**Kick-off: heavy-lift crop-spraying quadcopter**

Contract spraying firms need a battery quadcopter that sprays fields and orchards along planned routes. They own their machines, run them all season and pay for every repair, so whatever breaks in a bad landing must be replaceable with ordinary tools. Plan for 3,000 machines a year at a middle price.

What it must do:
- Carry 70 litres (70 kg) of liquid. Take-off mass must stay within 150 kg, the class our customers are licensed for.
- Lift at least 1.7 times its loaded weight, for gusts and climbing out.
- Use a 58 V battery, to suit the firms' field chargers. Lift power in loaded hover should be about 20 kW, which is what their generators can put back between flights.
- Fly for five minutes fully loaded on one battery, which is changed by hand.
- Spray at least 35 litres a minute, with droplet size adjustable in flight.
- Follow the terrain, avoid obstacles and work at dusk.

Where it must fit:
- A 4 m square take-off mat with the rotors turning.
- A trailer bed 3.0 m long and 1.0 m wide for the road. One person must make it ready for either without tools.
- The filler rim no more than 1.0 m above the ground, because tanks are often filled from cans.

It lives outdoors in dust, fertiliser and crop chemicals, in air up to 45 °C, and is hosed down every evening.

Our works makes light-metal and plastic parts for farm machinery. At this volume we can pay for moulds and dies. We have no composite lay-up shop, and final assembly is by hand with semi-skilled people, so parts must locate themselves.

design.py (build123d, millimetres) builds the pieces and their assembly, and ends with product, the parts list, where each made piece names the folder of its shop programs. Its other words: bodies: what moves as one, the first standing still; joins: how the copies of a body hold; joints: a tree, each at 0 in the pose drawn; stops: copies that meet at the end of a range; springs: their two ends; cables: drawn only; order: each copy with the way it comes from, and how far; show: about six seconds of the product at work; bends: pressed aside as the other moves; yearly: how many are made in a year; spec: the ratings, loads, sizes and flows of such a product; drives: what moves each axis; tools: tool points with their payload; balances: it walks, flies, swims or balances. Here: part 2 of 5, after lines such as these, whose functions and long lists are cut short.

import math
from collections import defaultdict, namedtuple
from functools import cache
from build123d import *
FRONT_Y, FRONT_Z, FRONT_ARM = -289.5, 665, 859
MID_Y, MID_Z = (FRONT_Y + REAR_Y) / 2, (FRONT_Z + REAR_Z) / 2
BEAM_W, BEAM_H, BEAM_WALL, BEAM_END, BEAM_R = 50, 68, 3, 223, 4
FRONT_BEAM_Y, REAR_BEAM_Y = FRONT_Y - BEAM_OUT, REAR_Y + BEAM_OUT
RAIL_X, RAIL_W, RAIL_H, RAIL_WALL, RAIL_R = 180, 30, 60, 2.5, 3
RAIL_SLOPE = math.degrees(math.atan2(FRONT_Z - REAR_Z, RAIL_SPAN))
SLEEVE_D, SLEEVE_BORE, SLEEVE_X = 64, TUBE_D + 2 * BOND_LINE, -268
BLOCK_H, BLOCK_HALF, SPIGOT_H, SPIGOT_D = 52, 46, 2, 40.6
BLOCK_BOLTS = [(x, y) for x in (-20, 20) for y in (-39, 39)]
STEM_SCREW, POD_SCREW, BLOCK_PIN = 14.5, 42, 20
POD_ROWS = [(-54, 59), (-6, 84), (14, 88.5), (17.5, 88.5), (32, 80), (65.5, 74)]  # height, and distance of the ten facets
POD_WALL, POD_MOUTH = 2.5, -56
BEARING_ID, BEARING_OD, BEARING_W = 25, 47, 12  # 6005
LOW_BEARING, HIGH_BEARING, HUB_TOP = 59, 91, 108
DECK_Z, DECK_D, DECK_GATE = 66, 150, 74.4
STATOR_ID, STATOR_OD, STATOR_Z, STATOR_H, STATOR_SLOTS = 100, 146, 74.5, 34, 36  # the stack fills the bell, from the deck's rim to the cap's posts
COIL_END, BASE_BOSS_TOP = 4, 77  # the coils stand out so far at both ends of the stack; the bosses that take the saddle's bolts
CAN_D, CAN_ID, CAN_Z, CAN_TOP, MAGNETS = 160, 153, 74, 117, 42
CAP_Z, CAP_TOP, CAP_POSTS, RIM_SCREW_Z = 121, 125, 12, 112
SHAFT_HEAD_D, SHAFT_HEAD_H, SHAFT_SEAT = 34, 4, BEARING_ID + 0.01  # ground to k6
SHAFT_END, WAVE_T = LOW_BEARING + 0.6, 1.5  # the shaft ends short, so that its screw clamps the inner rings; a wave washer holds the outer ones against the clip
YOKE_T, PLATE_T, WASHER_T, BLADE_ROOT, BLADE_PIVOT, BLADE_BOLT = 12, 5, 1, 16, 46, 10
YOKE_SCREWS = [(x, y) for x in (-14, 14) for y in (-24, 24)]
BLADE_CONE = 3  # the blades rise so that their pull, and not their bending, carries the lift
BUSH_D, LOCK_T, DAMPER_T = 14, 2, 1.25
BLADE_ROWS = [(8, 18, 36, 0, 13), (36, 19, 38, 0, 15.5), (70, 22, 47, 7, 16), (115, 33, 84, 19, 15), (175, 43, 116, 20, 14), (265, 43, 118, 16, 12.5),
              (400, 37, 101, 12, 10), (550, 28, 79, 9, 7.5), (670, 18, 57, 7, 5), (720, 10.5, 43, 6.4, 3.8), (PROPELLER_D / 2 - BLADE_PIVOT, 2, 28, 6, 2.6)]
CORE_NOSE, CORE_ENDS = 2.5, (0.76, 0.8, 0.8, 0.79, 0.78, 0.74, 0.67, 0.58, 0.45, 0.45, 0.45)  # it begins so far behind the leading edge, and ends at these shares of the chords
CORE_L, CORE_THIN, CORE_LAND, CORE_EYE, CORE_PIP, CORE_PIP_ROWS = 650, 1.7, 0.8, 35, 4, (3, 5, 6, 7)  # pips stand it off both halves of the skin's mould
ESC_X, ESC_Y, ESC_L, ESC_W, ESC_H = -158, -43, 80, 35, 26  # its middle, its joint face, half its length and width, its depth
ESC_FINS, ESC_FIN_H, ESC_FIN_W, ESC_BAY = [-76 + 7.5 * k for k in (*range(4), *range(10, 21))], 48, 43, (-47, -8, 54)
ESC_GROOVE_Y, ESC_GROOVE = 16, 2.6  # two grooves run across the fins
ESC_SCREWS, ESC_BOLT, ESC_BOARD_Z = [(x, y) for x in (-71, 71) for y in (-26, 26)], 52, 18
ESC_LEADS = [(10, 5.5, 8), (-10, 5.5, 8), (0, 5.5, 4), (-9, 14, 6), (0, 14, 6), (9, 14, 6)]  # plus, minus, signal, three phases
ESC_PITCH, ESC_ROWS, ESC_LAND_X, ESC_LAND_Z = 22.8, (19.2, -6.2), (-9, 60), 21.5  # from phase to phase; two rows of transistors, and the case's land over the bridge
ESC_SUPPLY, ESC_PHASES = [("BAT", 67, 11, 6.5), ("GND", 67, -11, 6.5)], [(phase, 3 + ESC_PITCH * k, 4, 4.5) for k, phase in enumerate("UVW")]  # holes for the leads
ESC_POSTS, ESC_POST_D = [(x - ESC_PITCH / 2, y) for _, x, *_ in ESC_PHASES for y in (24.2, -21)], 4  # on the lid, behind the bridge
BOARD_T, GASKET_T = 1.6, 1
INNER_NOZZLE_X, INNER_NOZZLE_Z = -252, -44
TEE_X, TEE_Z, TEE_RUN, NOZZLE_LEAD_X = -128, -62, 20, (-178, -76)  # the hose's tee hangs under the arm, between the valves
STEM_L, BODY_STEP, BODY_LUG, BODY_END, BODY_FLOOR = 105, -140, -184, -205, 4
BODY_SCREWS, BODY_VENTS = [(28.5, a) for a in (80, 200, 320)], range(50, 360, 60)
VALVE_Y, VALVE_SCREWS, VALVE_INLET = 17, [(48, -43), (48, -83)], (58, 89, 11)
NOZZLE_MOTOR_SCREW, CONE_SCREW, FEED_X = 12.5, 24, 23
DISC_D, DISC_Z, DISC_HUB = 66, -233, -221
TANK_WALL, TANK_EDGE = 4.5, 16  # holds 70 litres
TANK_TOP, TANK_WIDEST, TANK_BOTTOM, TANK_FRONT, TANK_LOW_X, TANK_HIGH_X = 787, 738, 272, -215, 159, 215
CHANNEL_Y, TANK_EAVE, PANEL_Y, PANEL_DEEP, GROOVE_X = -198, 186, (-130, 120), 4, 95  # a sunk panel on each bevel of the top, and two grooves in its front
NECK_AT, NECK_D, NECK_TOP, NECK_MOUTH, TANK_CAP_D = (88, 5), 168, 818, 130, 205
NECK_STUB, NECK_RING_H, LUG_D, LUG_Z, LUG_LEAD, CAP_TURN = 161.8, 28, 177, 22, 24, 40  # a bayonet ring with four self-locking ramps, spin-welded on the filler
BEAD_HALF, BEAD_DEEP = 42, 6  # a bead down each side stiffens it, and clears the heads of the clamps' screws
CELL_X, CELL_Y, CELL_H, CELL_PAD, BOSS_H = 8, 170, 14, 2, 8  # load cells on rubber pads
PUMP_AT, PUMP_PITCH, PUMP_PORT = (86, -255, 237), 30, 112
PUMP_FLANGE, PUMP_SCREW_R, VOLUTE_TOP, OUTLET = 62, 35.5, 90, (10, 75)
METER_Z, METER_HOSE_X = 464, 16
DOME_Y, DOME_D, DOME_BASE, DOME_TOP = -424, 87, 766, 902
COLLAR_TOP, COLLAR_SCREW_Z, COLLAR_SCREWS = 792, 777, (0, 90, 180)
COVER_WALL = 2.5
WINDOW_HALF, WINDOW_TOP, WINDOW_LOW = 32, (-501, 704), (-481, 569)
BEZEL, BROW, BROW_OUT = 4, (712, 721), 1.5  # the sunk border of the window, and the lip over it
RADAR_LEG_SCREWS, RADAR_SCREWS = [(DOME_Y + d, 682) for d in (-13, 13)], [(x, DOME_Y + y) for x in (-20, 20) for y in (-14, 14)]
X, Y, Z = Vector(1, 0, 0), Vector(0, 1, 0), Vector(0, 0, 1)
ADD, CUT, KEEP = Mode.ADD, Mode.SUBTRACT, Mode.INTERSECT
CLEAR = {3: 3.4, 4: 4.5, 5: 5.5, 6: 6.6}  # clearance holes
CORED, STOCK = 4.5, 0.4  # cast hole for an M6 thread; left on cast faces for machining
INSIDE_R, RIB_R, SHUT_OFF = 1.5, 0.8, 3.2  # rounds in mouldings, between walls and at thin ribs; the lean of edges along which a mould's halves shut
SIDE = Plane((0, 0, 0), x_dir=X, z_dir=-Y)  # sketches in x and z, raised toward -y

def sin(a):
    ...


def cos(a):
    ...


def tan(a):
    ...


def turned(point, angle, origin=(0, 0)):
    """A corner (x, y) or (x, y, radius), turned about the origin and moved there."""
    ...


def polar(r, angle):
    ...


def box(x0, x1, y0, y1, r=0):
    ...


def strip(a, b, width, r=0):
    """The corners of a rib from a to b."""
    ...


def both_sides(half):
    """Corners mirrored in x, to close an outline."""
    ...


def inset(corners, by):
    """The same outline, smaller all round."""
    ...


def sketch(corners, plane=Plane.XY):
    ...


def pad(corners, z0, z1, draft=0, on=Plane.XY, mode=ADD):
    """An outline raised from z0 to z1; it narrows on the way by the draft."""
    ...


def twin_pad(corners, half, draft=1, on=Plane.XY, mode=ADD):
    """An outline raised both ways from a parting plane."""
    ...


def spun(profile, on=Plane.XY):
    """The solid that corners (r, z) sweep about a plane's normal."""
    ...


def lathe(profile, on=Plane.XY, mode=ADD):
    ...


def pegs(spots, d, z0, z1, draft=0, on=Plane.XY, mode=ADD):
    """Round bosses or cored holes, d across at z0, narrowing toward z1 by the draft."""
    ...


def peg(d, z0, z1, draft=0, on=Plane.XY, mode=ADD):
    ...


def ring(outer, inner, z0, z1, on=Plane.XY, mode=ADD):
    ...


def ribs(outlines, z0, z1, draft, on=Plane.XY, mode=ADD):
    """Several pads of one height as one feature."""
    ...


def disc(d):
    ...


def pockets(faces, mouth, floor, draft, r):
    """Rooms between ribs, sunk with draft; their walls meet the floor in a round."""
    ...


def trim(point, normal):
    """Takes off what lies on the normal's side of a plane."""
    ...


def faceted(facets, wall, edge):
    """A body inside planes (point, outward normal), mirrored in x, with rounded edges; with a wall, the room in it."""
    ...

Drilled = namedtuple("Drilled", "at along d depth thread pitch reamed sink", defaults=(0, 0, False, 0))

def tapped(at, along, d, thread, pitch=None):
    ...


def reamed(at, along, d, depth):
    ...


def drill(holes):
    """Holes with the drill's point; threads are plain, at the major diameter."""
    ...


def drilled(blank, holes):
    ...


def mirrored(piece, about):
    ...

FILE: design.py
def make_hose_tee():
    """The ferrule on the 12 hose sticks in the arm's grommet, and pulls out with the hose's slack; an 8 hose leaves to each valve."""
    run, top = Plane((0, 0, TEE_Z), z_dir=X), 5 - SLEEVE_D / 2
    with BuildPart() as tee:
        lathe([(0, TEE_Z), (6.5, TEE_Z), (6.5, top - 18), (8.6, top - 18), (8.6, top - 1.5), (7.5, top), (0, top)])
        peg(13.4, -8, 8, on=run)
        peg(9.5, -TEE_RUN, TEE_RUN, on=run)
        peg(7.5, TEE_Z, top, mode=CUT)
        peg(4.8, -TEE_RUN, TEE_RUN, on=run, mode=CUT)
    return tee.part


# ---------------------------------------------------------------- Motor mount, pod and rotor
BLOCK_HOLES = ([Drilled((x, y, BLOCK_H), -Z, CLEAR[6], BLOCK_H) for x, y in BLOCK_BOLTS]
               + [tapped((0, s * STEM_SCREW, BLOCK_H + SPIGOT_H), -Z, 5, 12) for s in (1, -1)]
               + [reamed((s * BLOCK_PIN, 0, SLEEVE_D / 2 - 0.5), Z, 4, 24) for s in (1, -1)]
               + [tapped((0, s * BLOCK_HALF, POD_SCREW), -s * Y, 4, 9) for s in (1, -1)])


@cache
def saddle_block_casting():
    """Two of these clamp the arm; the upper one carries the motor, the lower one a nozzle or skid."""
    with BuildPart() as block:
        pad(box(-27, 27, -BLOCK_HALF - 0.17, BLOCK_HALF + 0.17, 7), BLOCK_H, BLOCK_H - 17, 1)
        pad(box(-17, 17, -BLOCK_HALF + 6.5, BLOCK_HALF - 6.5, 3), BLOCK_H - 17, BLOCK_H - 5, 2, mode=CUT)
        ribs([box(x - 3.4, x + 3.4, -39, 39) for x in (-20, 20)], BLOCK_H - 2, 1, 1.2)
        pegs(BLOCK_BOLTS, 13.4, BLOCK_H - 2, 1, 1.2)
        peg(SPIGOT_D + 0.2, BLOCK_H, BLOCK_H + SPIGOT_H, 3)
        pegs(BLOCK_BOLTS, 6.1, BLOCK_H, BLOCK_H / 2, 1, mode=CUT)
        pegs(BLOCK_BOLTS, 6.1, 0, BLOCK_H / 2, 1, mode=CUT)
        ribs([box(sx * 19.3, sx * 24.2, sy * 5, sy * 32.5, 1.5) for sx in (1, -1) for sy in (1, -1)], BLOCK_H, BLOCK_H - 14, 3, mode=CUT)
        pegs([(s * BLOCK_PIN, 0) for s in (1, -1)], 3.6, BLOCK_H + SPIGOT_H, BLOCK_H - 10, 1.5, mode=CUT)
        peg(17, BLOCK_H - 6, BLOCK_H + SPIGOT_H, 3, mode=CUT)
        peg(SLEEVE_D, -40, 40, on=Plane.YZ, mode=CUT)
    return block.part


def make_saddle_block():
    return drilled(saddle_block_casting(), BLOCK_HOLES)


def pod_body(wall=0):
    rows = [(z, r - wall * 1.12) for z, r in POD_ROWS]
    with BuildPart() as body:
        loft([sketch([(*polar(r / cos(18), 36 * k), 14 - wall) for k in range(10)], Plane.XY.offset(z)) for z, r in rows], ruled=True)
    return body.part


POD_BOSSES = [(0, POD_SCREW), (0, -POD_SCREW)]
POD_SEAT = BLOCK_HALF + 3


def make_left_pod_shell():
    """The half on +y: a faceted fairing, open to the arm, with two screw wells."""
    with BuildPart() as bosses:
        pegs(POD_BOSSES, 14.6, -92, -BLOCK_HALF - 0.12, 1, SIDE)
        add(pod_body(POD_WALL / 2), mode=KEEP)
    with BuildPart() as shell:
        add(pod_body())
        add(pod_body(POD_WALL), mode=CUT)
        add(bosses.part)
        pegs(POD_BOSSES, 9.8, -92, -POD_SEAT, 1, SIDE, CUT)
        pegs(POD_BOSSES, CLEAR[4], -POD_SEAT - 1, -BLOCK_HALF + 1, 0, SIDE, CUT)
        pegs([(-17, -POD_SCREW - 2)], 5, -92, -BLOCK_HALF, 1, SIDE, CUT)  # drain
        low, high = POD_ROWS[0][0] + 0.2, POD_ROWS[-1][0] - 0.2
        pad([(POD_MOUTH + 21, low), (100, low), (100, high), (POD_MOUTH, high), (POD_MOUTH, 20), (POD_MOUTH + 11, -30)], 0, -100, 0.7, SIDE, KEEP)
    return shell.part


def make_right_pod_shell():
    return mirrored(make_left_pod_shell(), Plane.XZ)


SKID_TOP = -BLOCK_H - SPIGOT_H
SKID_PLATE, SKID_HUMP = both_sides([(30, -48, 10), (50, -18, 10), (50, 18, 10), (36, 52, 10)]), both_sides([(45, 23, 5), (35, 51, 9)])


def make_pod_skid():
    """Shuts the pod from below where there is no nozzle; its hump takes the knocks."""
    with BuildPart() as skid:
        pad(SKID_PLATE, SKID_TOP, SKID_TOP - 3, 1)
        pad(SKID_HUMP, SKID_TOP - 1, SKID_TOP - 11, 8)
        pad(inset(SKID_HUMP, 2.4), SKID_TOP, SKID_TOP - 8.5, 8, mode=CUT)
        pegs([(0, s * STEM_SCREW) for s in (1, -1)], CLEAR[5], SKID_TOP - 4, SKID_TOP, mode=CUT)
        pegs([spot for spot in BLOCK_BOLTS if spot[1] < 0], 11.5, SKID_TOP - 4, SKID_TOP, mode=CUT)
        pad([(-22, 30, 3), (22, 30, 1), (22, 33, 1), (-19, 33, 1), (-19, 41, 1), (22, 41, 1), (22, 44, 1), (-22, 44, 3)], SKID_TOP - 11, SKID_TOP - 8, 2, mode=CUT)  # drain
    return skid.part


BASE_HOLES = [tapped((x, y, BLOCK_H), Z, 6, 19) for x, y in BLOCK_BOLTS]
CLIP_Z, CLIP_T, CLIP_GROOVE_D, CLIP_GROOVE_W = HIGH_BEARING + BEARING_W, 1.75, 49.5, 1.85  # DIN 472, 47 x 1.75
CLIP_GROOVE_Z, BORE_FLOOR = CLIP_Z + CLIP_T - CLIP_GROOVE_W, LOW_BEARING - WAVE_T
STATOR_TOP, STATOR_SEAT = STATOR_Z + STATOR_H, STATOR_ID - 0.04


@cache
def motor_base_casting():
    """Vented deck, bearing hub and stator seat, with stock for turning."""
    with BuildPart() as base:
        lathe([(20.6, BLOCK_H), (26.5, BLOCK_H), (27.5, DECK_Z), (DECK_D / 2, DECK_Z), (DECK_D / 2 - 0.3, CAN_Z - 1), (72, CAN_Z - 1), (71.7, DECK_Z + 3.5), (53.5, DECK_Z + 3.5),
               (53, STATOR_Z + 0.4), (50.8, STATOR_Z + 0.4), (50.3, STATOR_TOP), (47.6, STATOR_TOP), (46.8, DECK_Z + 3.5), (28.5, DECK_Z + 3.5), (27.6, HUB_TOP), (23.2, HUB_TOP),
               (22.3, BORE_FLOOR + STOCK), (20.4, BORE_FLOOR + STOCK)])
        ribs([strip(polar(26, a), polar(48.5, a), 3.6) for a in range(30, 360, 60) if a not in (90, 270)] + [strip((0, s * 26), (0, s * 48.5), 3.6) for s in (1, -1)], DECK_Z + 2, STATOR_TOP - 12, 1.5)
        pegs(BLOCK_BOLTS, 12.5, DECK_Z, BLOCK_H, 1.5)
        pegs(BLOCK_BOLTS, 12.5, DECK_Z, BASE_BOSS_TOP, 1.5)
        pegs(BLOCK_BOLTS, CORED, BLOCK_H, DECK_Z + 6, 1, mode=CUT)
        trim((DECK_GATE, 0, DECK_Z), (1, 0, tan(1)))
        ribs([strip(polar(57, a), polar(69.5, a), 7.5, 2) for a in range(0, 360, 15)], DECK_Z + 4, DECK_Z, 3, mode=CUT)  # vents, and the way of the phase leads
        ribs([strip(polar(71, a), polar(77, a), 6) for a in range(5, 360, 10)], CAN_Z - 1, DECK_Z + 4, 3, mode=CUT)  # notches in the rim
    return base.part


def make_motor_base():
    with BuildPart() as base:
        add(motor_base_casting())
        lathe([(STATOR_SEAT / 2, STATOR_Z), (56, STATOR_Z), (56, STATOR_TOP + 1), (STATOR_SEAT / 2 - 1.5, STATOR_TOP + 1), (STATOR_SEAT / 2, STATOR_TOP - 0.5)], mode=CUT)
        lathe([(0, BORE_FLOOR), (BEARING_OD / 2, BORE_FLOOR), (BEARING_OD / 2, HUB_TOP - 0.5), (BEARING_OD / 2 + 0.5, HUB_TOP), (0, HUB_TOP)], mode=CUT)
        peg(CLIP_GROOVE_D, CLIP_GROOVE_Z, CLIP_GROOVE_Z + CLIP_GROOVE_W, mode=CUT)
        drill(BASE_HOLES)
    return base.part


def make_stator():
    with BuildPart() as stator:
        with BuildSketch(Plane.XY.offset(STATOR_Z)):
            Circle(STATOR_OD / 2)
            Circle(STATOR_ID / 2, mode=CUT)
            with PolarLocations(STATOR_OD / 2 - 8, STATOR_SLOTS):
                Rectangle(18, 2, mode=CUT)
        extrude(amount=STATOR_H)
        ribs([strip(polar(56.5, a), polar(69.5, a), 7.4) for a in [360 / STATOR_SLOTS * (k + 0.5) for k in range(STATOR_SLOTS)]], STATOR_Z - COIL_END, STATOR_TOP + COIL_END, 0)  # coils
    return stator.part


RIM_ANGLES = [360 / CAP_POSTS * k for k in range(CAP_POSTS)]


def make_magnet_ring():
    with BuildPart() as can:
        ring(CAN_D, CAN_ID, CAN_Z, CAN_TOP)
        ribs([strip(polar(STATOR_OD / 2 + 0.7, a), polar(CAN_ID / 2 + 0.5, a), 9) for a in [360 / MAGNETS * k for k in range(MAGNETS)]], STATOR_Z, STATOR_TOP, 0)
        drill([Drilled((*polar(CAN_D / 2, a), RIM_SCREW_Z), -Vector(polar(1, a)), CLEAR[3], 5, sink=6.8) for a in RIM_ANGLES])
    return can.part


CAP_HOLES = ([tapped((x, y, CAP_TOP), -Z, 6, 17) for x, y in YOKE_SCREWS]
             + [tapped((*polar(CAN_ID / 2, a), RIM_SCREW_Z), -Vector(polar(1, a)), 3, 7) for a in RIM_ANGLES])
CAP_NOSE_D, CAP_SPIGOT, CAP_BORE = 31, CAN_ID - 0.04, BEARING_ID - 0.04


@cache
def bell_cap_casting():
    """Its vanes pump air out through the gaps between the posts."""
    with BuildPart() as cap:
        lathe([(12.1, CAP_TOP + STOCK), (CAN_D / 2 - 0.1, CAP_TOP + STOCK), (CAN_D / 2 - 0.3, CAP_Z), (75, CAP_Z), (74, CAP_Z + 1), (18, CAP_Z + 1), (17.4, HUB_TOP + 1), (CAP_NOSE_D / 2 + 0.2, HUB_TOP + 1),
               (CAP_NOSE_D / 2, CLIP_Z - STOCK), (11.6, CLIP_Z - STOCK)])
        ribs([strip(polar(70.8, a), polar(CAN_ID / 2 + 0.7, a), 10, 1) for a in RIM_ANGLES], CAP_Z + 2, STATOR_TOP + 0.6, 1.2)
        ribs([strip(polar(16, a), polar(72, a), 2.8) for a in RIM_ANGLES], CAP_Z + 2, RIM_SCREW_Z + 2.5, 2)
        pegs(YOKE_SCREWS, 12, CAP_Z + 2, HUB_TOP + 2, 2)
        pegs(YOKE_SCREWS, CORED, CAP_TOP + STOCK, HUB_TOP + 4, 1.5, mode=CUT)
    return cap.part


def make_bell_cap():
    with BuildPart() as cap:
        add(bell_cap_casting())
        ring(CAN_D + 2, CAP_SPIGOT, STATOR_TOP, CAN_TOP, mode=CUT)
        peg(CAP_NOSE_D + 2, CLIP_Z - 1, CLIP_Z, mode=CUT)
        peg(CAN_D + 2, CAP_TOP, CAP_TOP + 1, mode=CUT)
        peg(CAP_BORE, CLIP_Z, CAP_TOP, mode=CUT)
        drill(CAP_HOLES)
    return cap.part


SHAFT_THREAD = tapped((0, 0, SHAFT_END), Z, 8, 20)


def make_motor_shaft():
    with BuildPart() as shaft:
        r, head, top = SHAFT_SEAT / 2, SHAFT_HEAD_D / 2, CAP_TOP + SHAFT_HEAD_H
        lathe([(0, SHAFT_END), (r - 0.8, SHAFT_END), (r, SHAFT_END + 0.8), (r, CAP_TOP), (head, CAP_TOP), (head, top - 0.5), (head - 0.5, top), (0, top)])
        drill([SHAFT_THREAD])
    return shaft.part


OUTER_SPACER, INNER_SPACER, SPACER_L = (BEARING_OD - 0.2, 42), (30.8, BEARING_ID + 0.4), HIGH_BEARING - LOW_BEARING - BEARING_W


def make_outer_spacer():
    return make_washer(*OUTER_SPACER, SPACER_L)


def make_inner_spacer():
    return make_washer(*INNER_SPACER, SPACER_L)


def make_wave_washer():
    """Drawn flat, and a little into the ring that it presses"""
    return make_washer(46.5, 41.5, WAVE_T + 0.2)


YOKE_OUTLINE = both_sides([(22, -32, 8), (38, -19, 12), (BLADE_PIVOT + 19, -19, 18), (BLADE_PIVOT + 19, 19, 18), (38, 19, 12), (22, 32, 8)])
PLATE_OUTLINE = both_sides([(14, -11, 20), (32, -19, 12), (BLADE_PIVOT + 19, -19, 18), (BLADE_PIVOT + 19, 19, 18), (32, 19, 12), (14, 11, 20)])
BLADE_PIVOTS = [(BLADE_PIVOT, 0), (-BLADE_PIVOT, 0)]
YOKE_PILOT = SHAFT_HEAD_D + 0.05
PLATE_HOLES = [Drilled((x, y, PLATE_T), -Z, 10.2, PLATE_T + 1) for x, y in BLADE_PIVOTS]


def make_blade_yoke():
    with BuildPart() as yoke:
        pad(YOKE_OUTLINE, 0, YOKE_T)
        peg(YOKE_PILOT, 0, YOKE_T, mode=CUT)
        pegs(YOKE_SCREWS, CLEAR[6], 0, YOKE_T, mode=CUT)
        pegs(BLADE_PIVOTS, BLADE_BOLT, 0, YOKE_T, mode=CUT)
    return yoke.part


def make_blade_plate():
    with BuildPart() as plate:
        pad(PLATE_OUTLINE, 0, PLATE_T)
        drill(PLATE_HOLES)
    return plate.part


# The section is fullest near its nose, which keeps its mass close behind the lift
BLADE_SHARES, BLADE_FULLNESS, BLADE_LAND, BLADE_CAMBER = (0, 0.04, 0.14, 0.32, 0.55, 0.8, 1), (0, 0.62, 0.95, 0.96, 0.62, 0.26, 0), 0.4, 0.035


def camber_line(row, start=0, end=1):
    """The middle of a blade section, between two shares of its chord."""
    x, lead, chord, pitch, _ = row
    camber, rise = BLADE_CAMBER * chord * min(pitch / 6, 1), (x - BLADE_ROWS[0][0]) * tan(BLADE_CONE)
    shares = [start + s * (end - start) for s in BLADE_SHARES]
    return [Vector(x, lead - s * chord, rise + (lead - s * chord) * tan(pitch) + 4 * camber * s * (1 - s)) for s in shares]


BLADE_LINES = [camber_line(row) for row in BLADE_ROWS]
CORE_LINES = [camber_line(row, CORE_NOSE / row[2], end) for row, end in zip(BLADE_ROWS, CORE_ENDS)]


def aerofoil(line, thickness, land):
    skins = [[p + Z * way * (land + f * (thickness / 2 - land)) for p, f in zip(line, BLADE_FULLNESS)] for way in (1, -1)]
    upper, lower = (Edge.make_spline(points, parameters=[s ** 0.6 for s in BLADE_SHARES]) for points in skins)
    return Face(Wire([upper, Edge.make_line(skins[0][-1], skins[1][-1]), lower, Edge.make_line(skins[1][0], skins[0][0])]))

@cache
def blade_body():
    """Turns anticlockwise, seen from above."""
    with BuildPart() as blade:
        loft([aerofoil(line, row[4], BLADE_LAND) for line, row in zip(BLADE_LINES, BLADE_ROWS)])
        bore = BUSH_D / 2 + 0.1
        lathe([(bore, 0), (bore + 0.1, BLADE_ROOT / 2), (20.85, BLADE_ROOT / 2), (21, 0), (20.85, -BLADE_ROOT / 2), (bore + 0.1, -BLADE_ROOT / 2)])
    return blade.part


@cache
def core_body():
    """With its pips over length, and its eye not yet bored."""
    with BuildPart() as core:
        loft([aerofoil(line, max(row[4] / 3, CORE_THIN), CORE_LAND) for line, row in zip(CORE_LINES, BLADE_ROWS)])
        trim((CORE_L, 0, 0), X)
        for way in (1, -1):
            peg(CORE_EYE, 0, way * BLADE_ROOT / 6, 1)
            for k in CORE_PIP_ROWS:
                peg(CORE_PIP, 0, way * 10, 2, Plane(CORE_LINES[k][3]))
    return core.part


@cache
def make_left_blade_core():
    with BuildPart() as core:
        add(core_body())
        add(blade_body(), mode=KEEP)
    return core.part


@cache
def make_left_hand_blade():
    with BuildPart() as skin:
        add(blade_body())
        add(core_body(), mode=CUT)
    return skin.part


def make_blade_bush():
    """Takes the bolt's clamp, and sets how far the damper is squeezed."""
    return make_washer(BUSH_D, 10.2, BLADE_ROOT + 2 * WASHER_T)


def make_blade_damper():
    return make_washer(36, BUSH_D + 0.2, DAMPER_T)


def make_lock_washer():
    return make_washer(16.6, 10.7, LOCK_T)


def make_right_hand_blade():
    return mirrored(make_left_hand_blade(), Plane.XZ)


def make_right_blade_core():
    return mirrored(make_left_blade_core(), Plane.XZ)


# ---------------------------------------------------------------- Speed controller: z runs out from its joint face
ESC_OUTLINE = box(-ESC_L, ESC_L, -ESC_W, ESC_W, 7)
ESC_NOTCH = [(-17.5, 0), (17.5, 0), (16, 19, 2), (-16, 19, 2)]
ESC_BOARD_TOP = ESC_BOARD_Z + BOARD_T
ESC_JOINTS, ESC_JOINT_D = [(x, y) for _, x, y, _ in ESC_PHASES], 10  # room over the phase leads' solder
ESC_CASE_HOLES = [tapped((x, y, ESC_BOARD_TOP), Z, 4, 8.5) for x, y in ESC_SCREWS]


def esc_bay(wall=0):
    """The raised band, in which the capacitors stand."""
    x0, x1, top = ESC_BAY
    with BuildPart() as bay:
        pad(box(x0 + wall, x1 - wall, -ESC_FIN_W - 2 + wall, ESC_FIN_W + 2 - wall, 3), 0, top - wall, 1.2)
        for s in (1, -1):
            trim((0, s * (ESC_FIN_W - 9 - wall * 0.4), top - wall), (0, s, 1))
    return bay.part


@cache
def esc_case_casting():
    with BuildPart() as fins:
        ribs([box(x - 1.7, x + 1.7, -ESC_FIN_W, ESC_FIN_W) for x in ESC_FINS], 0, ESC_FIN_H, 1.2)
        for s in (1, -1):
            trim((0, s * (ESC_FIN_W - 8), ESC_FIN_H), (0, s, 1))
            pad(box(-ESC_L, ESC_L, s * ESC_GROOVE_Y - ESC_GROOVE / 2, s * ESC_GROOVE_Y + ESC_GROOVE / 2), ESC_FIN_H, ESC_FIN_H - ESC_GROOVE, 5, mode=CUT)
    with BuildPart() as room:
        add(esc_bay(3))
        pad(box(-ESC_L, ESC_L, -ESC_W + 3.2, ESC_W - 3.2), 0, 60, 1.5, mode=KEEP)
        pad(inset(ESC_OUTLINE, 3), 0, ESC_H - 3, 1.5)
    with BuildPart() as case:
        pad(ESC_OUTLINE, 0, ESC_H, 1.2)
        add([fins.part, esc_bay()])
        add(room.part, mode=CUT)
        for s in (1, -1):
            for z0, z1 in ((0, 28), (ESC_BAY[2], 31)):
                pad(box(ESC_BAY[0] + 4, ESC_BAY[1] - 4, s * (ESC_W + 0.2), s * (ESC_FIN_W - 1.2), 1), z0, z1, 2, mode=CUT)
        pegs(ESC_SCREWS, 9, ESC_H - 1, ESC_BOARD_TOP, 3)
        pad(box(*ESC_LAND_X, -ESC_W + 1.5, ESC_W - 1.5), ESC_H - 2, ESC_LAND_Z, 5)
        pegs(ESC_JOINTS, ESC_JOINT_D, ESC_LAND_Z, ESC_H - 3, 5, mode=CUT)
        ribs([box(x - 5.2, x + 5.2, y - 4.5, y + 4.5) for x, y in ESC_SCREWS], ESC_H - 1, ESC_H + 8, 3)
        pegs(ESC_SCREWS, 3, ESC_BOARD_TOP, ESC_BOARD_TOP + 8, 2, mode=CUT)
        pad(ESC_NOTCH, ESC_L - 4, ESC_L + 1, on=Plane.YZ, mode=CUT)
    return case.part


def make_esc_case():
    return drilled(esc_case_casting(), ESC_CASE_HOLES)


ESC_LID_Z = -GASKET_T - 3
ESC_SADDLE = ESC_Y + SLEEVE_D / 2
ESC_LID_HOLES = ([Drilled((x, y, ESC_LID_Z), Z, CLEAR[4], ESC_BOARD_Z - ESC_LID_Z + 1) for x, y in ESC_SCREWS]
                 + [tapped((s * ESC_BOLT, 0, ESC_SADDLE - 1), Z, 5, 18.5) for s in (1, -1)])


@cache
def esc_lid_casting():
    """Its ribs sit on the arm's sleeve; its posts press the board into the case, and hold its middle against the gap pad."""
    bolts = [(s * ESC_BOLT, 0) for s in (1, -1)]
    with BuildPart() as lid:
        pad(ESC_OUTLINE, -GASKET_T, ESC_LID_Z, 1)
        ribs([box(x - 2.5, x + 2.5, -26, 26) for x, _ in bolts] + [strip((x - 8, -s * 31), (x + 8, -s * 8), 3) for x in (-34, -11, 12, 35) for s in (1, -1)], ESC_LID_Z + 1, -24, 1.5)
        pegs(bolts, 11, ESC_LID_Z + 1, -14, 2)
        pegs(bolts, 11, ESC_LID_Z + 1, 12, 2)
        pegs(bolts, 3.9, -14, 3, 1, mode=CUT)
        pegs(ESC_SCREWS, 9, ESC_LID_Z + 1, ESC_BOARD_Z, 1.5)
        pegs(ESC_POSTS, ESC_POST_D, ESC_BOARD_Z, ESC_LID_Z + 1, -1.5)
        peg(SLEEVE_D, -90, 90, on=Plane((0, 0, ESC_Y), z_dir=X), mode=CUT)
    return lid.part


def make_esc_lid():
    return drilled(esc_lid_casting(), ESC_LID_HOLES)


ESC_GASKET_WINDOW, ESC_GASKET_T = inset(ESC_OUTLINE, 4), 1.3 * GASKET_T  # squeezed to the gap when the lid's posts seat


def make_esc_gasket():
    with BuildPart() as gasket:
        pad(ESC_OUTLINE, 0, ESC_GASKET_T)
        pad(ESC_GASKET_WINDOW, 0, ESC_GASKET_T, mode=CUT)
    return gasket.part


def make_gap_pad():
    """Hangs from the case's land, and is squeezed onto the transistors, the shunts and the copper round them."""
    with BuildPart() as soft:
        pad(inset(box(*ESC_LAND_X, -30, 30), 0.5), 0, -2)
        pegs(ESC_JOINTS, ESC_JOINT_D, 0, -2, mode=CUT)
    return soft.part


def make_sealing_washer():
    return make_washer(7, 4.5, 1)


def make_lead_seal():
    """Fills the notch in the case; z runs along the leads, and each hole narrows inward to grip its lead."""
    with BuildPart() as seal:
        pad(ESC_NOTCH, 0, 5)
        for y, z, d in ESC_LEADS:
            lathe([(0, 0), (0.42 * d, 0), (d / 2, 3), (d / 2, 5), (0, 5)], Plane((y, z, 0)), CUT)
    return seal.part


ESC_BOARD = box(-75.5, 75.5, -30.5, 30.5, 4)
TERMINAL_L = 10


def make_lead_terminal():
    """Stands under the board, round a supply lead; its barrel lies in line with the seal's hole."""
    (_, _, y, hole), (across, up, d) = ESC_SUPPLY[0], ESC_LEADS[0]
    barrel, half = (across - y, up - ESC_BOARD_Z), TERMINAL_L / 2
    with BuildPart() as terminal:
        pad([(-3.5, 0), (4, 0), (4, barrel[1]), (2.5, barrel[1]), (2.5, -1), (-3.5, -1)], -half, half, on=Plane.YZ)
        pegs([barrel], d + 1.4, -half, half, on=Plane.YZ)
        pegs([barrel], d - 1, -half, half, on=Plane.YZ, mode=CUT)
        peg(hole - 0.2, 0, BOARD_T + 0.4)
    return terminal.part


def board(outline, holes, d, leads=()):
    with BuildPart() as bare:
        pad(outline, 0, BOARD_T)
        pegs(holes, d, 0, BOARD_T, mode=CUT)
        for _, x, y, hole in leads:
            pegs([(x, y)], hole, 0, BOARD_T, mode=CUT)
    return bare.part


def make_esc_board():
    return board(ESC_BOARD, ESC_SCREWS, 4.3, ESC_SUPPLY + ESC_PHASES)


# ---------------------------------------------------------------- Nozzle
NOZZLE_CLAMP_W, PINCH_Z = 11, 41
NOZZLE_CLAMP_HOLES = ([tapped((s * STEM_SCREW, INNER_NOZZLE_Z - 0.2, 0), Y, 5, 10) for s in (1, -1)]
                      + [Drilled((8.5, PINCH_Z, 0), -X, CLEAR[5], 7), tapped((-8.5, PINCH_Z, 0), X, 5, 8.8)])


@cache
def nozzle_clamp_casting():
    """A slit collar for the inner nozzle; z runs along the arm."""
    with BuildPart() as clamp:
        for way in (1, -1):
            peg(SLEEVE_D + 8, 0, way * NOZZLE_CLAMP_W, 1.5)
        twin_pad(box(-21, 21, INNER_NOZZLE_Z, -25, 2), NOZZLE_CLAMP_W, 0.7)
        twin_pad(box(-8, 8, 30, PINCH_Z + 6, 2), NOZZLE_CLAMP_W, 0.7)
        for way in (1, -1):
            peg(SLEEVE_D, 0, way * NOZZLE_CLAMP_W, -1, mode=CUT)
            pad(box(-1.5, 1.5, 28, 52), 0, way * NOZZLE_CLAMP_W, -1.5, mode=CUT)
            pad(both_sides([(18, -41, 1), (18, -30.5, 1), (7, -35.5, 10)]), way * NOZZLE_CLAMP_W, way * 4.2, 3, mode=CUT)
    return clamp.part


def make_nozzle_clamp():
    return drilled(nozzle_clamp_casting(), NOZZLE_CLAMP_HOLES)


STEM_DRAFT = 0.6
VALVE_FACE = Plane((0, VALVE_Y, -STEM_L), x_dir=X, z_dir=(0, -cos(STEM_DRAFT), sin(STEM_DRAFT)))  # on the stem's fin
STEM_HOLES = ([Drilled(VALVE_FACE.from_local_coords((x, STEM_L + z, -5)), VALVE_FACE.z_dir, CLEAR[4], 6) for x, z in VALVE_SCREWS]
              + [Drilled((25, 0, 41 - STEM_L), -X, 22, 10), Drilled((0, 0, 1), -Z, 6, 7)])


@cache
def nozzle_stem_moulding():
    with BuildPart() as gussets:
        ribs([strip(polar(20, a + d), polar(34, a + d * 0.7), 2) for _, a in BODY_SCREWS for d in (-16, 16)], -STEM_L + 1, -STEM_L + 26, 0.6)
        peg(69, -STEM_L, -STEM_L + 26, 24, mode=KEEP)
    with BuildPart() as stem:
        lathe([(0, 0), (22.4, 0, 1.5), (23.6, -STEM_L + 3.5, 1.2), (34.8, -STEM_L + 3.5), (35, -STEM_L), (0, -STEM_L)])
        add(gussets.part)
        fillet(stem.edges(Select.NEW).filter_by(lambda e: e.length > 4), 0.6)
        pad([(10, 12), (18.2, 12), (17.2, VALVE_Y, 1), (56, VALVE_Y), (56, VALVE_Y + 3.8), (10, VALVE_Y + 3.8)], -STEM_L, -22, STEM_DRAFT)
        pockets([disc(42)], -STEM_L, -3.5, STEM_DRAFT, RIB_R)
        pegs([(0, s * STEM_SCREW) for s in (1, -1)], CLEAR[5], -4, 0, mode=CUT)
        pegs([polar(*spot) for spot in BODY_SCREWS], CLEAR[4], -STEM_L, -STEM_L + 3.5, mode=CUT)
    return stem.part


def make_nozzle_stem():
    return drilled(nozzle_stem_moulding(), STEM_HOLES)


BODY_HOLES = ([tapped((*polar(*spot), -STEM_L), -Z, 4, 10) for spot in BODY_SCREWS]
              + [Drilled((0, s * NOZZLE_MOTOR_SCREW, BODY_END), Z, CLEAR[3], 6, sink=6.8) for s in (1, -1)]
              + [tapped((0, s * CONE_SCREW, BODY_END), Z, 3, 6) for s in (1, -1)] + [tapped((FEED_X, 0, BODY_END), Z, 8, 7, 1)]
              + [Drilled((*polar(35, a), BODY_STEP - 3), -Vector(polar(1, a)), 4, 0.8) for a in BODY_VENTS])


@cache
def nozzle_body_casting():
    floor = BODY_END + BODY_FLOOR
    with BuildPart() as body:
        lathe([(6, BODY_END), (35, BODY_END, 1.5), (35.4, BODY_LUG), (34.8, BODY_STEP), (33.6, BODY_STEP), (33, -STEM_L), (31, -STEM_L), (29.6, floor, 1), (6.2, floor)])
        for spot in BODY_SCREWS:
            pad([turned(p, spot[1]) for p in ((24.2, 4.6, 3), (24.2, -4.6, 3), (33, -4.6), (33, 4.6))], floor - 1, -STEM_L, 0.6)
        pad(box(-41, -33, -3.5, 3.5, 2), BODY_LUG, BODY_END, 1.5)  # lug for a guard
        ribs([strip(polar(28, a), polar(36, a), 5.5) for a in BODY_VENTS], -STEM_L, -STEM_L - 21, 2, mode=CUT)  # vents, open at the top
    return body.part


def make_nozzle_body():
    return drilled(nozzle_body_casting(), BODY_HOLES)


CONE_SEAT = BODY_END - 4


def make_feed_cone():
    """Gathers the liquid under the body's floor, and lets it fall round the shaft onto the disc."""
    screws, outside = [(0, s * CONE_SCREW) for s in (1, -1)], [(32, 0), (31.95, -4), (12.3, -14), (12, -16.5)]
    with BuildPart() as cone:
        lathe([(29.5, 0), *outside, (9.5, -16.5), (9.8, -12.6), (29.4, -2.7)], Plane.XY.offset(BODY_END))
        pegs(screws, 10, CONE_SEAT - 5, BODY_END, 2)
        lathe([(0, 0), *outside, (0, -16.5)], Plane.XY.offset(BODY_END), KEEP)
        pegs(screws, 6.8, BODY_END - 14, CONE_SEAT, 2, mode=CUT)
        pegs(screws, CLEAR[3], CONE_SEAT - 1, BODY_END, mode=CUT)
    return cone.part


def make_spray_disc():
    with BuildPart() as disc:
        lathe([(0, 0), (DISC_D / 2, 0), (DISC_D / 2, 2.5), (6, 2.5), (5.7, DISC_HUB - DISC_Z), (0, DISC_HUB - DISC_Z)], Plane.XY.offset(DISC_Z))
        ribs([strip(polar(15, a), polar(32, a + 14), 1.6) for a in range(0, 360, 15)], DISC_Z + 2, DISC_Z + 8, 1)
        with BuildSketch(Plane.XY.offset(DISC_Z)):
            Circle(3.14)
            with Locations((2.64, 0)):
                Rectangle(2, 8, align=(Align.MIN, Align.CENTER), mode=CUT)  # the shaft's flat
        extrude(amount=DISC_HUB - DISC_Z, taper=0.55, mode=CUT)
    return disc.part


NOZZLE_MOTOR_Z, NOZZLE_MOTOR_L = BODY_END + BODY_FLOOR, 62


def make_nozzle_motor():
    with BuildPart() as motor:
        lathe([(4.1, 0), (17.5, 0), (17.5, NOZZLE_MOTOR_L - 2), (15.5, NOZZLE_MOTOR_L), (0, NOZZLE_MOTOR_L), (0, 50), (4.1, 50)], Plane.XY.offset(NOZZLE_MOTOR_Z))
        pegs([(0, s * NOZZLE_MOTOR_SCREW) for s in (1, -1)], 3, NOZZLE_MOTOR_Z, NOZZLE_MOTOR_Z + 8, mode=CUT)
    return motor.part


def make_nozzle_shaft():
    with BuildPart() as shaft:
        lathe([(0, NOZZLE_MOTOR_Z + 49.9), (4.05, NOZZLE_MOTOR_Z + 49.9), (4.05, DISC_HUB), (3, DISC_HUB), (3, DISC_Z + 0.3), (2, DISC_Z + 0.3), (2, DISC_Z - 4), (0, DISC_Z - 4)])
        pad(box(2.5, 5, -4, 4), DISC_Z, DISC_HUB, mode=CUT)
    return shaft.part


def make_nozzle_valve():
    """Solenoid valve and the disc motor's controller in one case, standing on the fin. Its inlet elbow points to the tee."""
    rising, elbow = Plane((44, 0, VALVE_INLET[2]), z_dir=Y), Plane((0, *VALVE_INLET[1:]), z_dir=X)
    with BuildPart() as valve:
        pad(box(27, 57, 8, 80, 3), 0, 22)
        pegs([(42, 30)], 24, 22, 32)
        pad(box(31, 53, 48, 76, 3), 22, 28)
        peg(12, 80, VALVE_INLET[1] + 6, on=rising)
        peg(11, 44, VALVE_INLET[0], on=elbow)
        peg(7, 34, VALVE_INLET[1], on=rising, mode=CUT)
        peg(6, 41, VALVE_INLET[0], on=elbow, mode=CUT)
        peg(8.4, 27, 44, on=Plane((0, 37, 15), z_dir=X), mode=CUT)
        pegs([(x, STEM_L + z) for x, z in VALVE_SCREWS], 4, 0, 6.5, mode=CUT)
    return valve.part


def make_hose_barb():
    """A hose tail with its ferrule, crimped on the hose at the bench; it is tightened with a slotted socket before the motor goes in."""
    with BuildPart() as barb:
        peg(8, -4, 0)
        pad(hexagon(9), 0, 4)
        peg(9.2, 4, 15)
        peg(4.8, -4, 15, mode=CUT)
    return barb.part


# ---------------------------------------------------------------- Tank and pumps
RAIL_UP, RAIL_ALONG = Vector(0, sin(RAIL_SLOPE), cos(RAIL_SLOPE)), Vector(0, cos(RAIL_SLOPE), -sin(RAIL_SLOPE))
SHOULDER = Vector(0, MID_Y, MID_Z) + RAIL_UP * (RAIL_H / 2 + CELL_H + BOSS_H)
PUMP_WAY = Vector(0, cos(PUMP_PITCH), sin(PUMP_PITCH))
PORT = Vector(PUMP_AT) + PUMP_WAY * PUMP_PORT
TANK_LEAN = tan(1)
TANK_LOW = [((TANK_LOW_X, 0, 600), (1, 0, -TANK_LEAN)), ((0, TANK_FRONT, 500), (0, -1, -TANK_LEAN)), ((0, 260, 600), (0, 1, -TANK_LEAN)), ((0, 0, TANK_BOTTOM), (0, 0, -1)),
            (tuple(PORT), tuple(-PUMP_WAY)), ((0, -70, TANK_BOTTOM), (0, 0.27, -1)), ((134, TANK_FRONT, 500), (1, -0.8, -0.03)), ((TANK_LOW_X, 120, 600), (1, 0.3, -0.02)),
            ((128, 0, TANK_BOTTOM), (1, 0, -0.7)), (tuple(SHOULDER + RAIL_UP * 35), tuple(RAIL_UP))]
TANK_HIGH = [((TANK_HIGH_X, 0, 0), (1, 0, 0)), ((0, -252, 0), (0, -1, 0)), ((0, 271, 0), (0, 1, 0)), ((0, 0, TANK_TOP), (0, 0, 1)), (tuple(SHOULDER), tuple(-RAIL_UP)),
             ((TANK_EAVE, 0, TANK_TOP), (1, 0, 0.75)), ((0, -175, TANK_TOP), (0, -0.42, 1)), ((0, 240, TANK_TOP), (0, 1, 1)), ((175, -252, 0), (1, -1, 0)), ((185, 271, 0), (1, 1, 0))]
TANK_HOLES = [Drilled(Vector(s * PORT.X, PORT.Y, PORT.Z) - PUMP_WAY, PUMP_WAY, 20, TANK_WALL + 3) for s in (1, -1)]


@cache
def tank_body():
    """A narrow well that hangs through the frame, under a wide top that lies on the load cells."""
    with BuildPart() as tank:
        add(faceted(TANK_LOW, 0, TANK_EDGE))
        add(faceted(TANK_HIGH, 0, TANK_EDGE))
        fillet(tank.edges(Select.NEW), 4)
        lathe([(0, 770), (NECK_STUB / 2, 770), (NECK_STUB / 2, NECK_TOP, 6), (0, NECK_TOP)], Plane((*NECK_AT, 0)))
        fillet(tank.edges(Select.NEW), 4)
        for outlines, top in (([both_sides([(62, TANK_FRONT - 14), (34, CHANNEL_Y, 12)])], 660), ([[(s * 62, TANK_FRONT - 9), (s * 72, TANK_FRONT + 11, 8), (s * 116, TANK_FRONT - 9)] for s in (1, -1)], 525)):
            with BuildPart(mode=CUT):
                ribs(outlines, 300, top + 30, 0)
                trim((0, TANK_FRONT, top), (0, 1, 0.7))
        for s in (1, -1):
            flank = Plane((s * TANK_LOW_X, MID_Y, 600), x_dir=Y * s, z_dir=(s * TANK_LEAN, 0, 1))
            with BuildPart(mode=CUT):
                pad(both_sides([(BEAD_HALF + 12, -4), (BEAD_HALF - 8, BEAD_DEEP, 12)]), -340, 60, on=flank)
                trim((s * TANK_LOW_X, MID_Y, 654), RAIL_UP * 0.7 - X * s)
            eave = Plane((s * TANK_EAVE, 0, TANK_TOP), x_dir=Y * s, z_dir=(s, 0, 0.75))
            pad([(s * y, v, r) for y, v, r in ((PANEL_Y[0], -70, 0), (PANEL_Y[1] + 30, -70, 0), (PANEL_Y[1], -8, 20), (PANEL_Y[0], -8, 20))], 1, -PANEL_DEEP, 50, eave, CUT)
            pad([(-12, 2), (12, 2), (0, -7, 6)], -30, 100, on=Plane((s * GROOVE_X, -175, TANK_TOP), x_dir=X, z_dir=(0, -1, -0.42)), mode=CUT)
    return tank.part


@cache
def tank_room():
    return offset(tank_body(), -TANK_WALL, kind=Kind.ARC, mode=Mode.PRIVATE)


def make_tank():
    room = tank_room()
    with BuildPart() as tank:
        add(tank_body())
        add(room, mode=CUT)
        pegs([NECK_AT], NECK_MOUTH, NECK_TOP - 10, NECK_TOP + 1, mode=CUT)
        drill(TANK_HOLES)
    return tank.part


CAP_SEAL, CAP_SEAL_FREE, CAP_SEAL_D, CAP_SKIRT, STRAINER_RIM = 3, 4, 158, 25, 1.2
LUG_ANGLES, CAP_LUG_TOP = range(0, 360, 90), TANK_TOP + LUG_Z - NECK_TOP - CAP_SEAL
CAP_LUG_HALF, LUG_SLOPE = 15, LUG_LEAD / (math.pi * NECK_D)
NECK_LUG = [(-19.3, LUG_Z - 6), (-15.2, LUG_Z - 6), *[(x, LUG_Z + x * LUG_SLOPE) for x in (-CAP_LUG_HALF, CAP_LUG_HALF)], (22.9, LUG_Z + 2.5), (23, NECK_RING_H), (-19.5, NECK_RING_H)]  # stop, ramp and lead-in


def round_neck(angle):
    """Sketches across a lug, raised outward."""
    return Plane((0, 0, 0), x_dir=polar(1, angle + 90), z_dir=polar(1, angle))


@cache
def make_neck_ring():
    bore = NECK_STUB / 2 + 0.1
    with BuildPart() as neck:
        for angle in LUG_ANGLES:
            pad(NECK_LUG, 70, 95, on=round_neck(angle))
        lathe([(bore + 1.5, 0), (LUG_D / 2 - 0.3, 0), (LUG_D / 2, NECK_RING_H), (bore + 1.5, NECK_RING_H)], mode=KEEP)
        lathe([(bore + 0.3, 2.3), (NECK_D / 2 - 1.1, 0.6), (NECK_D / 2 - 0.3, 0.6), (NECK_D / 2, NECK_RING_H), (bore, NECK_RING_H)])  # it seats on the filler's fillet
    return neck.part


def cap_lugs(low, high, half=CAP_LUG_HALF, bore=NECK_D / 2 + 0.4, lean=(0.6, 2.4)):
    """Four pieces of the ring between the neck and the cap's inner skirt, sloped like the neck's ramps. Their ends and their inner face lean in toward the bottom."""
    narrow = half - (high - low) * tan(lean[0])
    with BuildPart() as lugs:
        for angle in LUG_ANGLES:
            pad([(x, z + x * LUG_SLOPE) for x, z in ((-narrow, low), (narrow, low), (half, high), (-half, high))], 70, 95, on=round_neck(angle))
        lathe([(bore, high + 1), (LUG_D / 2 + 1.2, high + 1), (LUG_D / 2 + 0.9, low - 1), (bore + (high - low + 2) * tan(lean[1]), low - 1)], mode=KEEP)
    return lugs.part


def cap_windows():
    """For the steel that forms the lugs, outside the seal"""
    return cap_lugs(CAP_LUG_TOP, 4, CAP_LUG_HALF + 1.2, NECK_D / 2 - 0.6, (SHUT_OFF, SHUT_OFF))


@cache
def make_tank_cap():
    """A bayonet cap; its origin lies on the seal."""
    inner = LUG_D / 2 + 0.5
    with BuildPart() as cap:
        lathe([(0, 0), (CAP_SEAL_D / 2 - 0.3, 0), (CAP_SEAL_D / 2 - 0.2, -2.5), (CAP_SEAL_D / 2 + 2, -2.5), (CAP_SEAL_D / 2 + 2.1, 0), (inner, 0), (inner + 0.4, -CAP_SKIRT), (inner + 2.7, -CAP_SKIRT), (inner + 3, -3.5),
               (96.6, -8), (96.9, -CAP_SKIRT), (99.5, -CAP_SKIRT), (99.1, -6.5, 3), (inner + 1, 3, 3), (0, 3)])
        ribs([strip(polar(97.5, a), polar(TANK_CAP_D / 2, a), 12, 1.5) for a in range(0, 360, 30)], -CAP_SKIRT, -7, 1)
        ribs([strip(polar(58, a), polar(81, a), 3) for k in range(0, 360, 60) for a in (k - 7, k + 7)], 2, 10, 3)  # finger grips
        add(cap_lugs(CAP_LUG_TOP - 4, CAP_LUG_TOP))
        add(cap_windows(), mode=CUT)
        ring(NECK_MOUTH + 2, NECK_MOUTH - 2, STRAINER_RIM - CAP_SEAL + 0.1, 0)  # keeps the strainer down
        peg(12.2, 0, 3, mode=CUT)
    return cap.part


def make_cap_seal():
    return make_washer(CAP_SEAL_D, NECK_MOUTH + 4, CAP_SEAL_FREE)


def make_tank_vent():
    with BuildPart() as vent:
        lathe([(4.8, -8), (5.6, -8), (6.5, -0.1), (6, -0.1), (6, 3), (30, 3), (28, 10), (20, 13), (0, 13), (0, 9), (4.8, 9)])
    return vent.part


def make_strainer():
    """Hangs in the filler neck from the top of its rim."""
    with BuildPart() as basket:
        lathe([(0, -120), (53, -120), (NECK_MOUTH / 2 - 0.5, 0), (NECK_MOUTH / 2 + 0.9, 0), (NECK_MOUTH / 2 + 0.9, STRAINER_RIM), (NECK_MOUTH / 2 - 1.5, STRAINER_RIM), (52, -119), (0, -119)])
        pegs([polar(r, a) for r, step in ((18, 60), (40, 30)) for a in range(0, 360, step)], 12, -121, -118, mode=CUT)
    return basket.part


def make_tank_boss():
    with BuildPart() as boss:
        ring(22, 6, -BOSS_H, 0)
    return boss.part


def make_load_cell():
    with BuildPart() as cell:
        lathe([(3, CELL_PAD), (12, CELL_PAD), (12, CELL_H - 2), (8, CELL_H), (3, CELL_H), (3, CELL_H + 6.5), (0, CELL_H + 6.5), (0, 11), (3, 11)])
    return cell.part


def make_tank_outlet():
    with BuildPart() as outlet:
        lathe([(7.5, 0), (15, 0), (15, -8), (10, -8), (10, -20), (7.5, -20)], Plane.XY.offset(PUMP_PORT))
    return outlet.part


PUMP_SCREWS = [polar(PUMP_SCREW_R, a) for a in (45, 135, 225, 315)]
VOLUTE_Z, INLET_TOP = PUMP_FLANGE + 3, PUMP_PORT - 8
OUTLET_FACE = Plane((OUTLET[0], 38, OUTLET[1]), x_dir=X, z_dir=Y)
VOLUTE_HOLES = [tapped((0, 0, INLET_TOP), -Z, 20, 15, 1.5), tapped(OUTLET_FACE.origin + Y * 0.5, -Y, 14, 11, 1.5)]
PUMP_RIM = [(*polar(r, 22.5 * k), rounding) for k in range(16) for r, rounding in [(43, 3.5) if k % 4 == 2 else (37.5, 10)]]


def outlet_core():
    return spun([(0, -24), (5.9, -24), (6.2, 1), (6.2, 60), (0, 60)], OUTLET_FACE)


@cache
def pump_volute_moulding():
    """z runs along the pump toward the tank."""
    with BuildPart() as volute:
        pad(PUMP_RIM, VOLUTE_Z, VOLUTE_Z + 4, 3)
        lathe([(0, VOLUTE_Z), (29.5, VOLUTE_Z), (29, VOLUTE_TOP, 3), (14, VOLUTE_TOP, INSIDE_R), (13.6, INLET_TOP), (0, INLET_TOP)])
        fillet(volute.edges(Select.NEW).filter_by_position(Axis.Z, VOLUTE_Z + 3, VOLUTE_Z + 5), INSIDE_R)
        pad([(x, OUTLET[1] - VOLUTE_Z) for x in (9.9, -9.9)] + [(x, -9.7, 9.4) for x in (-9.6, 9.6)], -23, 0.2, on=OUTLET_FACE)
        lathe([(0, VOLUTE_Z), (26.5, VOLUTE_Z), (26, VOLUTE_TOP - 3, 1), (9.2, VOLUTE_TOP - 3), (8.9, INLET_TOP), (0, INLET_TOP)], mode=CUT)
        add(outlet_core(), mode=CUT)
        lathe([(28, VOLUTE_Z), (30.7, VOLUTE_Z), (30.7, VOLUTE_Z + 1.6, 0.4), (28, VOLUTE_Z + 1.6, 0.4)], mode=CUT)  # for the O-ring
        pegs(PUMP_SCREWS, 3.8, VOLUTE_Z + 4, VOLUTE_Z, 1, mode=CUT)
        ribs([box(2, 5, 32.2, 36, 1.2), box(15, 18, 28.5, 36, 1.2)], VOLUTE_Z, VOLUTE_Z + 2.5, 3, mode=CUT)  # core out the outlet's foot
    return volute.part


def make_pump_volute():
    return drilled(pump_volute_moulding(), VOLUTE_HOLES)


POCKET_FLOOR, SPINDLE_END, CAN_R = 32, 24.5, 1


def make_pump_can():
    """Parts the wet rotor from the dry stator, and holds the spindle."""
    with BuildPart() as can:
        pad(PUMP_RIM, VOLUTE_Z, PUMP_FLANGE, 3)
        lathe([(0, SPINDLE_END - 2), (5.3, SPINDLE_END - 2), (5.5, POCKET_FLOOR - 2, CAN_R), (15.7, POCKET_FLOOR - 2, CAN_R + 2), (16, PUMP_FLANGE - 7), (16, PUMP_FLANGE, CAN_R), (20, PUMP_FLANGE),
               (20, VOLUTE_Z), (0, VOLUTE_Z)])
        lathe([(0, SPINDLE_END), (3.03, SPINDLE_END), (3.03, POCKET_FLOOR), (13.9, POCKET_FLOOR, CAN_R), (14.25, VOLUTE_Z), (0, VOLUTE_Z)], mode=CUT)
        pegs(PUMP_SCREWS, 3.8, PUMP_FLANGE, VOLUTE_Z, mode=CUT)
    return can.part


COVER_LEAD = [Drilled((0, 35, 24), -Y, 7, 6)]


@cache
def pump_cover_moulding():
    with BuildPart() as lugs:
        ribs([strip(polar(31, a), polar(37, a), 3) for a in (45, 135, 225, 315)], PUMP_FLANGE - 1, 1.5, 0.6)
        pegs(PUMP_SCREWS, 8, PUMP_FLANGE, 44, 1)
    with BuildPart() as cover:
        lathe([(0, 0), (32.6, 0, 1.5), (33.6, PUMP_FLANGE), (0, PUMP_FLANGE)])
        add(lugs.part)
        fillet(cover.edges(Select.NEW).filter_by(lambda e: e.length > 10), RIB_R)
        pockets([disc(61.8)], PUMP_FLANGE, 2.5, 0.8, INSIDE_R)
        pegs(PUMP_SCREWS, 2.9, PUMP_FLANGE, 48, 0.5, mode=CUT)
    return cover.part


def make_pump_cover():
    return drilled(pump_cover_moulding(), COVER_LEAD)


IMPELLER_Z = VOLUTE_Z + 0.8
IMPELLER_BORE = [Drilled((0, 0, IMPELLER_Z + 2.5), -Z, 6.2, IMPELLER_Z + 4 - POCKET_FLOOR)]


@cache
def impeller_moulding():
    with BuildPart() as impeller:
        lathe([(2.5, POCKET_FLOOR + 0.3), (5.7, POCKET_FLOOR + 0.3), (6.02, IMPELLER_Z), (25, IMPELLER_Z), (25, IMPELLER_Z + 2.5), (2.85, IMPELLER_Z + 2.5)])
        vane = [(7.6, -1.8), (13, -6.3, 10), (15.2, -17), (17.4, -16.6), (15, -5, 12), (9, 0)]  # swept back; it turns anticlockwise, toward the outlet
        ribs([[turned(p, a) for p in vane] for a in range(0, 360, 60)], IMPELLER_Z + 2, VOLUTE_TOP - 4.5, 0.7)
    return impeller.part


def make_impeller():
    return drilled(impeller_moulding(), IMPELLER_BORE)


def make_pump_spindle():
    with BuildPart() as spindle:
        lathe([(0, SPINDLE_END), (2.5, SPINDLE_END), (3, SPINDLE_END + 0.5), (3, IMPELLER_Z + 2.7), (5, IMPELLER_Z + 2.7), (4.5, IMPELLER_Z + 5), (0, IMPELLER_Z + 5)])
    return spindle.part


def make_pump_magnet():
    with BuildPart() as magnet:
        ring(26, 12.05, 36, PUMP_FLANGE)
    return magnet.part


def make_pump_stator():
    with BuildPart() as stator:
        lathe([(16.05, 36), (29, 36), (29, PUMP_FLANGE), (16.05 + CAN_R, PUMP_FLANGE), (16.05, PUMP_FLANGE - CAN_R)])
        ribs([strip(polar(18, a), polar(27, a), 8) for a in range(0, 360, 40)], 31, 37, 0)  # coils
    return stator.part


def make_hose_union():
    with BuildPart() as union:
        lathe([(5, -9), (7, -9), (7, 0), (10, 0), (10, 8), (5, 8)])
        pad([(*polar(12.5, a), 2) for a in range(0, 360, 45)], 8, 30)
        peg(10, 0, 30, mode=CUT)
    return union.part


METER_SCREWS = [(0, -14), (0, 14)]

def make_flow_meter():
    """Two passages side by side; z points away from the tank."""
    with BuildPart() as meter:
        pad(box(-31, 31, -24, 24, 4), 0, 32)
        for s in (1, -1):
            pipe = Plane((s * METER_HOSE_X, 0, 15), z_dir=Y)
            lathe([(0, -30), (9.5, -30), (9.5, 0), (11.5, 0), (11.5, 50), (0, 50)], pipe)
            ribs([strip(polar(11, a), polar(12.5, a), 2.5) for a in range(0, 360, 45)], 27, 50, 0, pipe)  # union nuts
            peg(12, -30, 50, on=pipe, mode=CUT)
        corners = [(x, y) for x in (-27, 27) for y in (-20, 20)]
        pegs(corners, 11, 27, 32, mode=CUT)
        pegs(corners, 5.5, 27, 30)  # the screws of its lid
        pegs(corners, 2.5, 28, 30, mode=CUT)
        pegs(METER_SCREWS, CLEAR[6], 0, 32, mode=CUT)
        pegs(METER_SCREWS, 10.6, 24, 32, mode=CUT)
    return meter.part


# ---------------------------------------------------------------- Nose
FRONT_LEAN = (0, WINDOW_LOW[1] - WINDOW_TOP[1], WINDOW_TOP[0] - WINDOW_LOW[0])
COVER_FACETS = [((0, WINDOW_TOP[0] + 1, WINDOW_TOP[1]), FRONT_LEAN), ((37, -500, 704), (0.56, -0.82, -0.125)), ((74, -474, 712), (0.86, -0.5, -0.06)), ((70, -455, 579), (0.9, -0.26, -0.31)),
                ((99, -400, 680), (1, -0.025, 0)), ((0, -502, 722), (0, -0.78, 0.62)), ((37, -501, 721), (0.42, -0.62, 0.66)), ((72, -470, 722), (0.7, -0.16, 0.7)),
                ((0, -470, 754), (0, -0.02, 1)), ((0, -500.5, 712), (0, -1, 0))]
COVER_BACK = [(-540, 575), (-428, 581), (-392, 662), (-368, 713), (-308, 713 + 60 * tan(SHUT_OFF)), (-308, 800), (-540, 800)]  # its rim, seen from the side
COVER_HOLES = [Drilled(Vector(*polar(54, a), COLLAR_SCREW_Z) + Y * DOME_Y, -Vector(polar(1, a)), CLEAR[4], 7) for a in COLLAR_SCREWS]
COLLAR = Plane((0, DOME_Y, 0))


@cache
def cover_body(wall=0):
    return faceted(COVER_FACETS, wall, 5)


@cache
def front_cover_moulding():
    """A faceted hood, open behind and below, with a collar round the radar and a window for the lidar."""
    with BuildPart() as panels:
        for s in (1, -1):
            pad([(s * x, z) for x, z in ((46, 586), (58, 588), (60, 650), (71, 664), (72, 700), (62, 711), (46, 711))], 440, 520, -1.5, SIDE)
        pad(box(-WINDOW_HALF - BEZEL, WINDOW_HALF + BEZEL, 500, BROW[0] - 1), 440, 520, -1.5, SIDE)
        add(cover_body(1), mode=CUT)
    with BuildPart() as brow:
        pad(box(-76, 76, *BROW), 462, 520, 1.5, SIDE)
        add(cover_body(-BROW_OUT), mode=KEEP)
    with BuildPart() as fairing:
        add(cover_body())
        ribs([strip((s * 46, DOME_Y + 19), (s * 43, -325), 3) for s in (1, -1)], 750, COLLAR_TOP - 1, 0.7)
        fillet(fairing.edges(Select.NEW), 1)
        trim((0, DOME_Y + 34, COLLAR_TOP - 2), (0, 0.5, 1))
    with BuildPart() as cover:
        add([cover_body(), brow.part])
        lathe([(0, 735), (52.8, 735), (51.3, COLLAR_TOP), (0, COLLAR_TOP)], COLLAR)
        fillet(cover.edges(Select.NEW), INSIDE_R)
        add(fairing.part)
        add(cover_body(COVER_WALL), mode=CUT)
        lathe([(0, 740), (48.3, 740), (48.9, COLLAR_TOP), (0, COLLAR_TOP)], COLLAR, CUT)
        add(panels.part, mode=CUT)
        pad(box(-WINDOW_HALF - 0.5, WINDOW_HALF + 0.5, 500, WINDOW_TOP[1] + 0.5, 2), 470, 520, -1.5, SIDE, CUT)
        for s in (1, -1):
            pad(box(s * 61, s * 68, 655, 697, 2), 460, 520, -1, SIDE, CUT)  # vents
        pad(COVER_BACK, -150, 150, on=Plane.YZ, mode=KEEP)
    return cover.part


def make_front_cover():
    return drilled(front_cover_moulding(), COVER_HOLES)


def make_top_radar():
    r = DOME_D / 2
    with BuildPart() as radar:
        lathe([(0, DOME_BASE), (48.2, DOME_BASE), (48.2, COLLAR_TOP + 4), (45.5, COLLAR_TOP + 8), (45.5, COLLAR_TOP + 12), (r, COLLAR_TOP + 16), (r, DOME_TOP, r - 0.5), (0, DOME_TOP)], COLLAR)
        pegs(RADAR_SCREWS, 3, DOME_BASE, DOME_BASE + 9, mode=CUT)
        for h in COVER_HOLES:
            peg(4, 0, 16, on=Plane(h.at, z_dir=h.along), mode=CUT)
    return radar.part


def channel(half, top, low, t):
    """The section of a sheet bent down on both sides; half and top are its inside."""
    return both_sides([(half + t, top + t, 2 * t), (half + t, low), (half, low), (half, top, t)])


BRACKET_Z = FRONT_Z + BEAM_H / 2
BRACKET_BACK = FRONT_BEAM_Y + 23
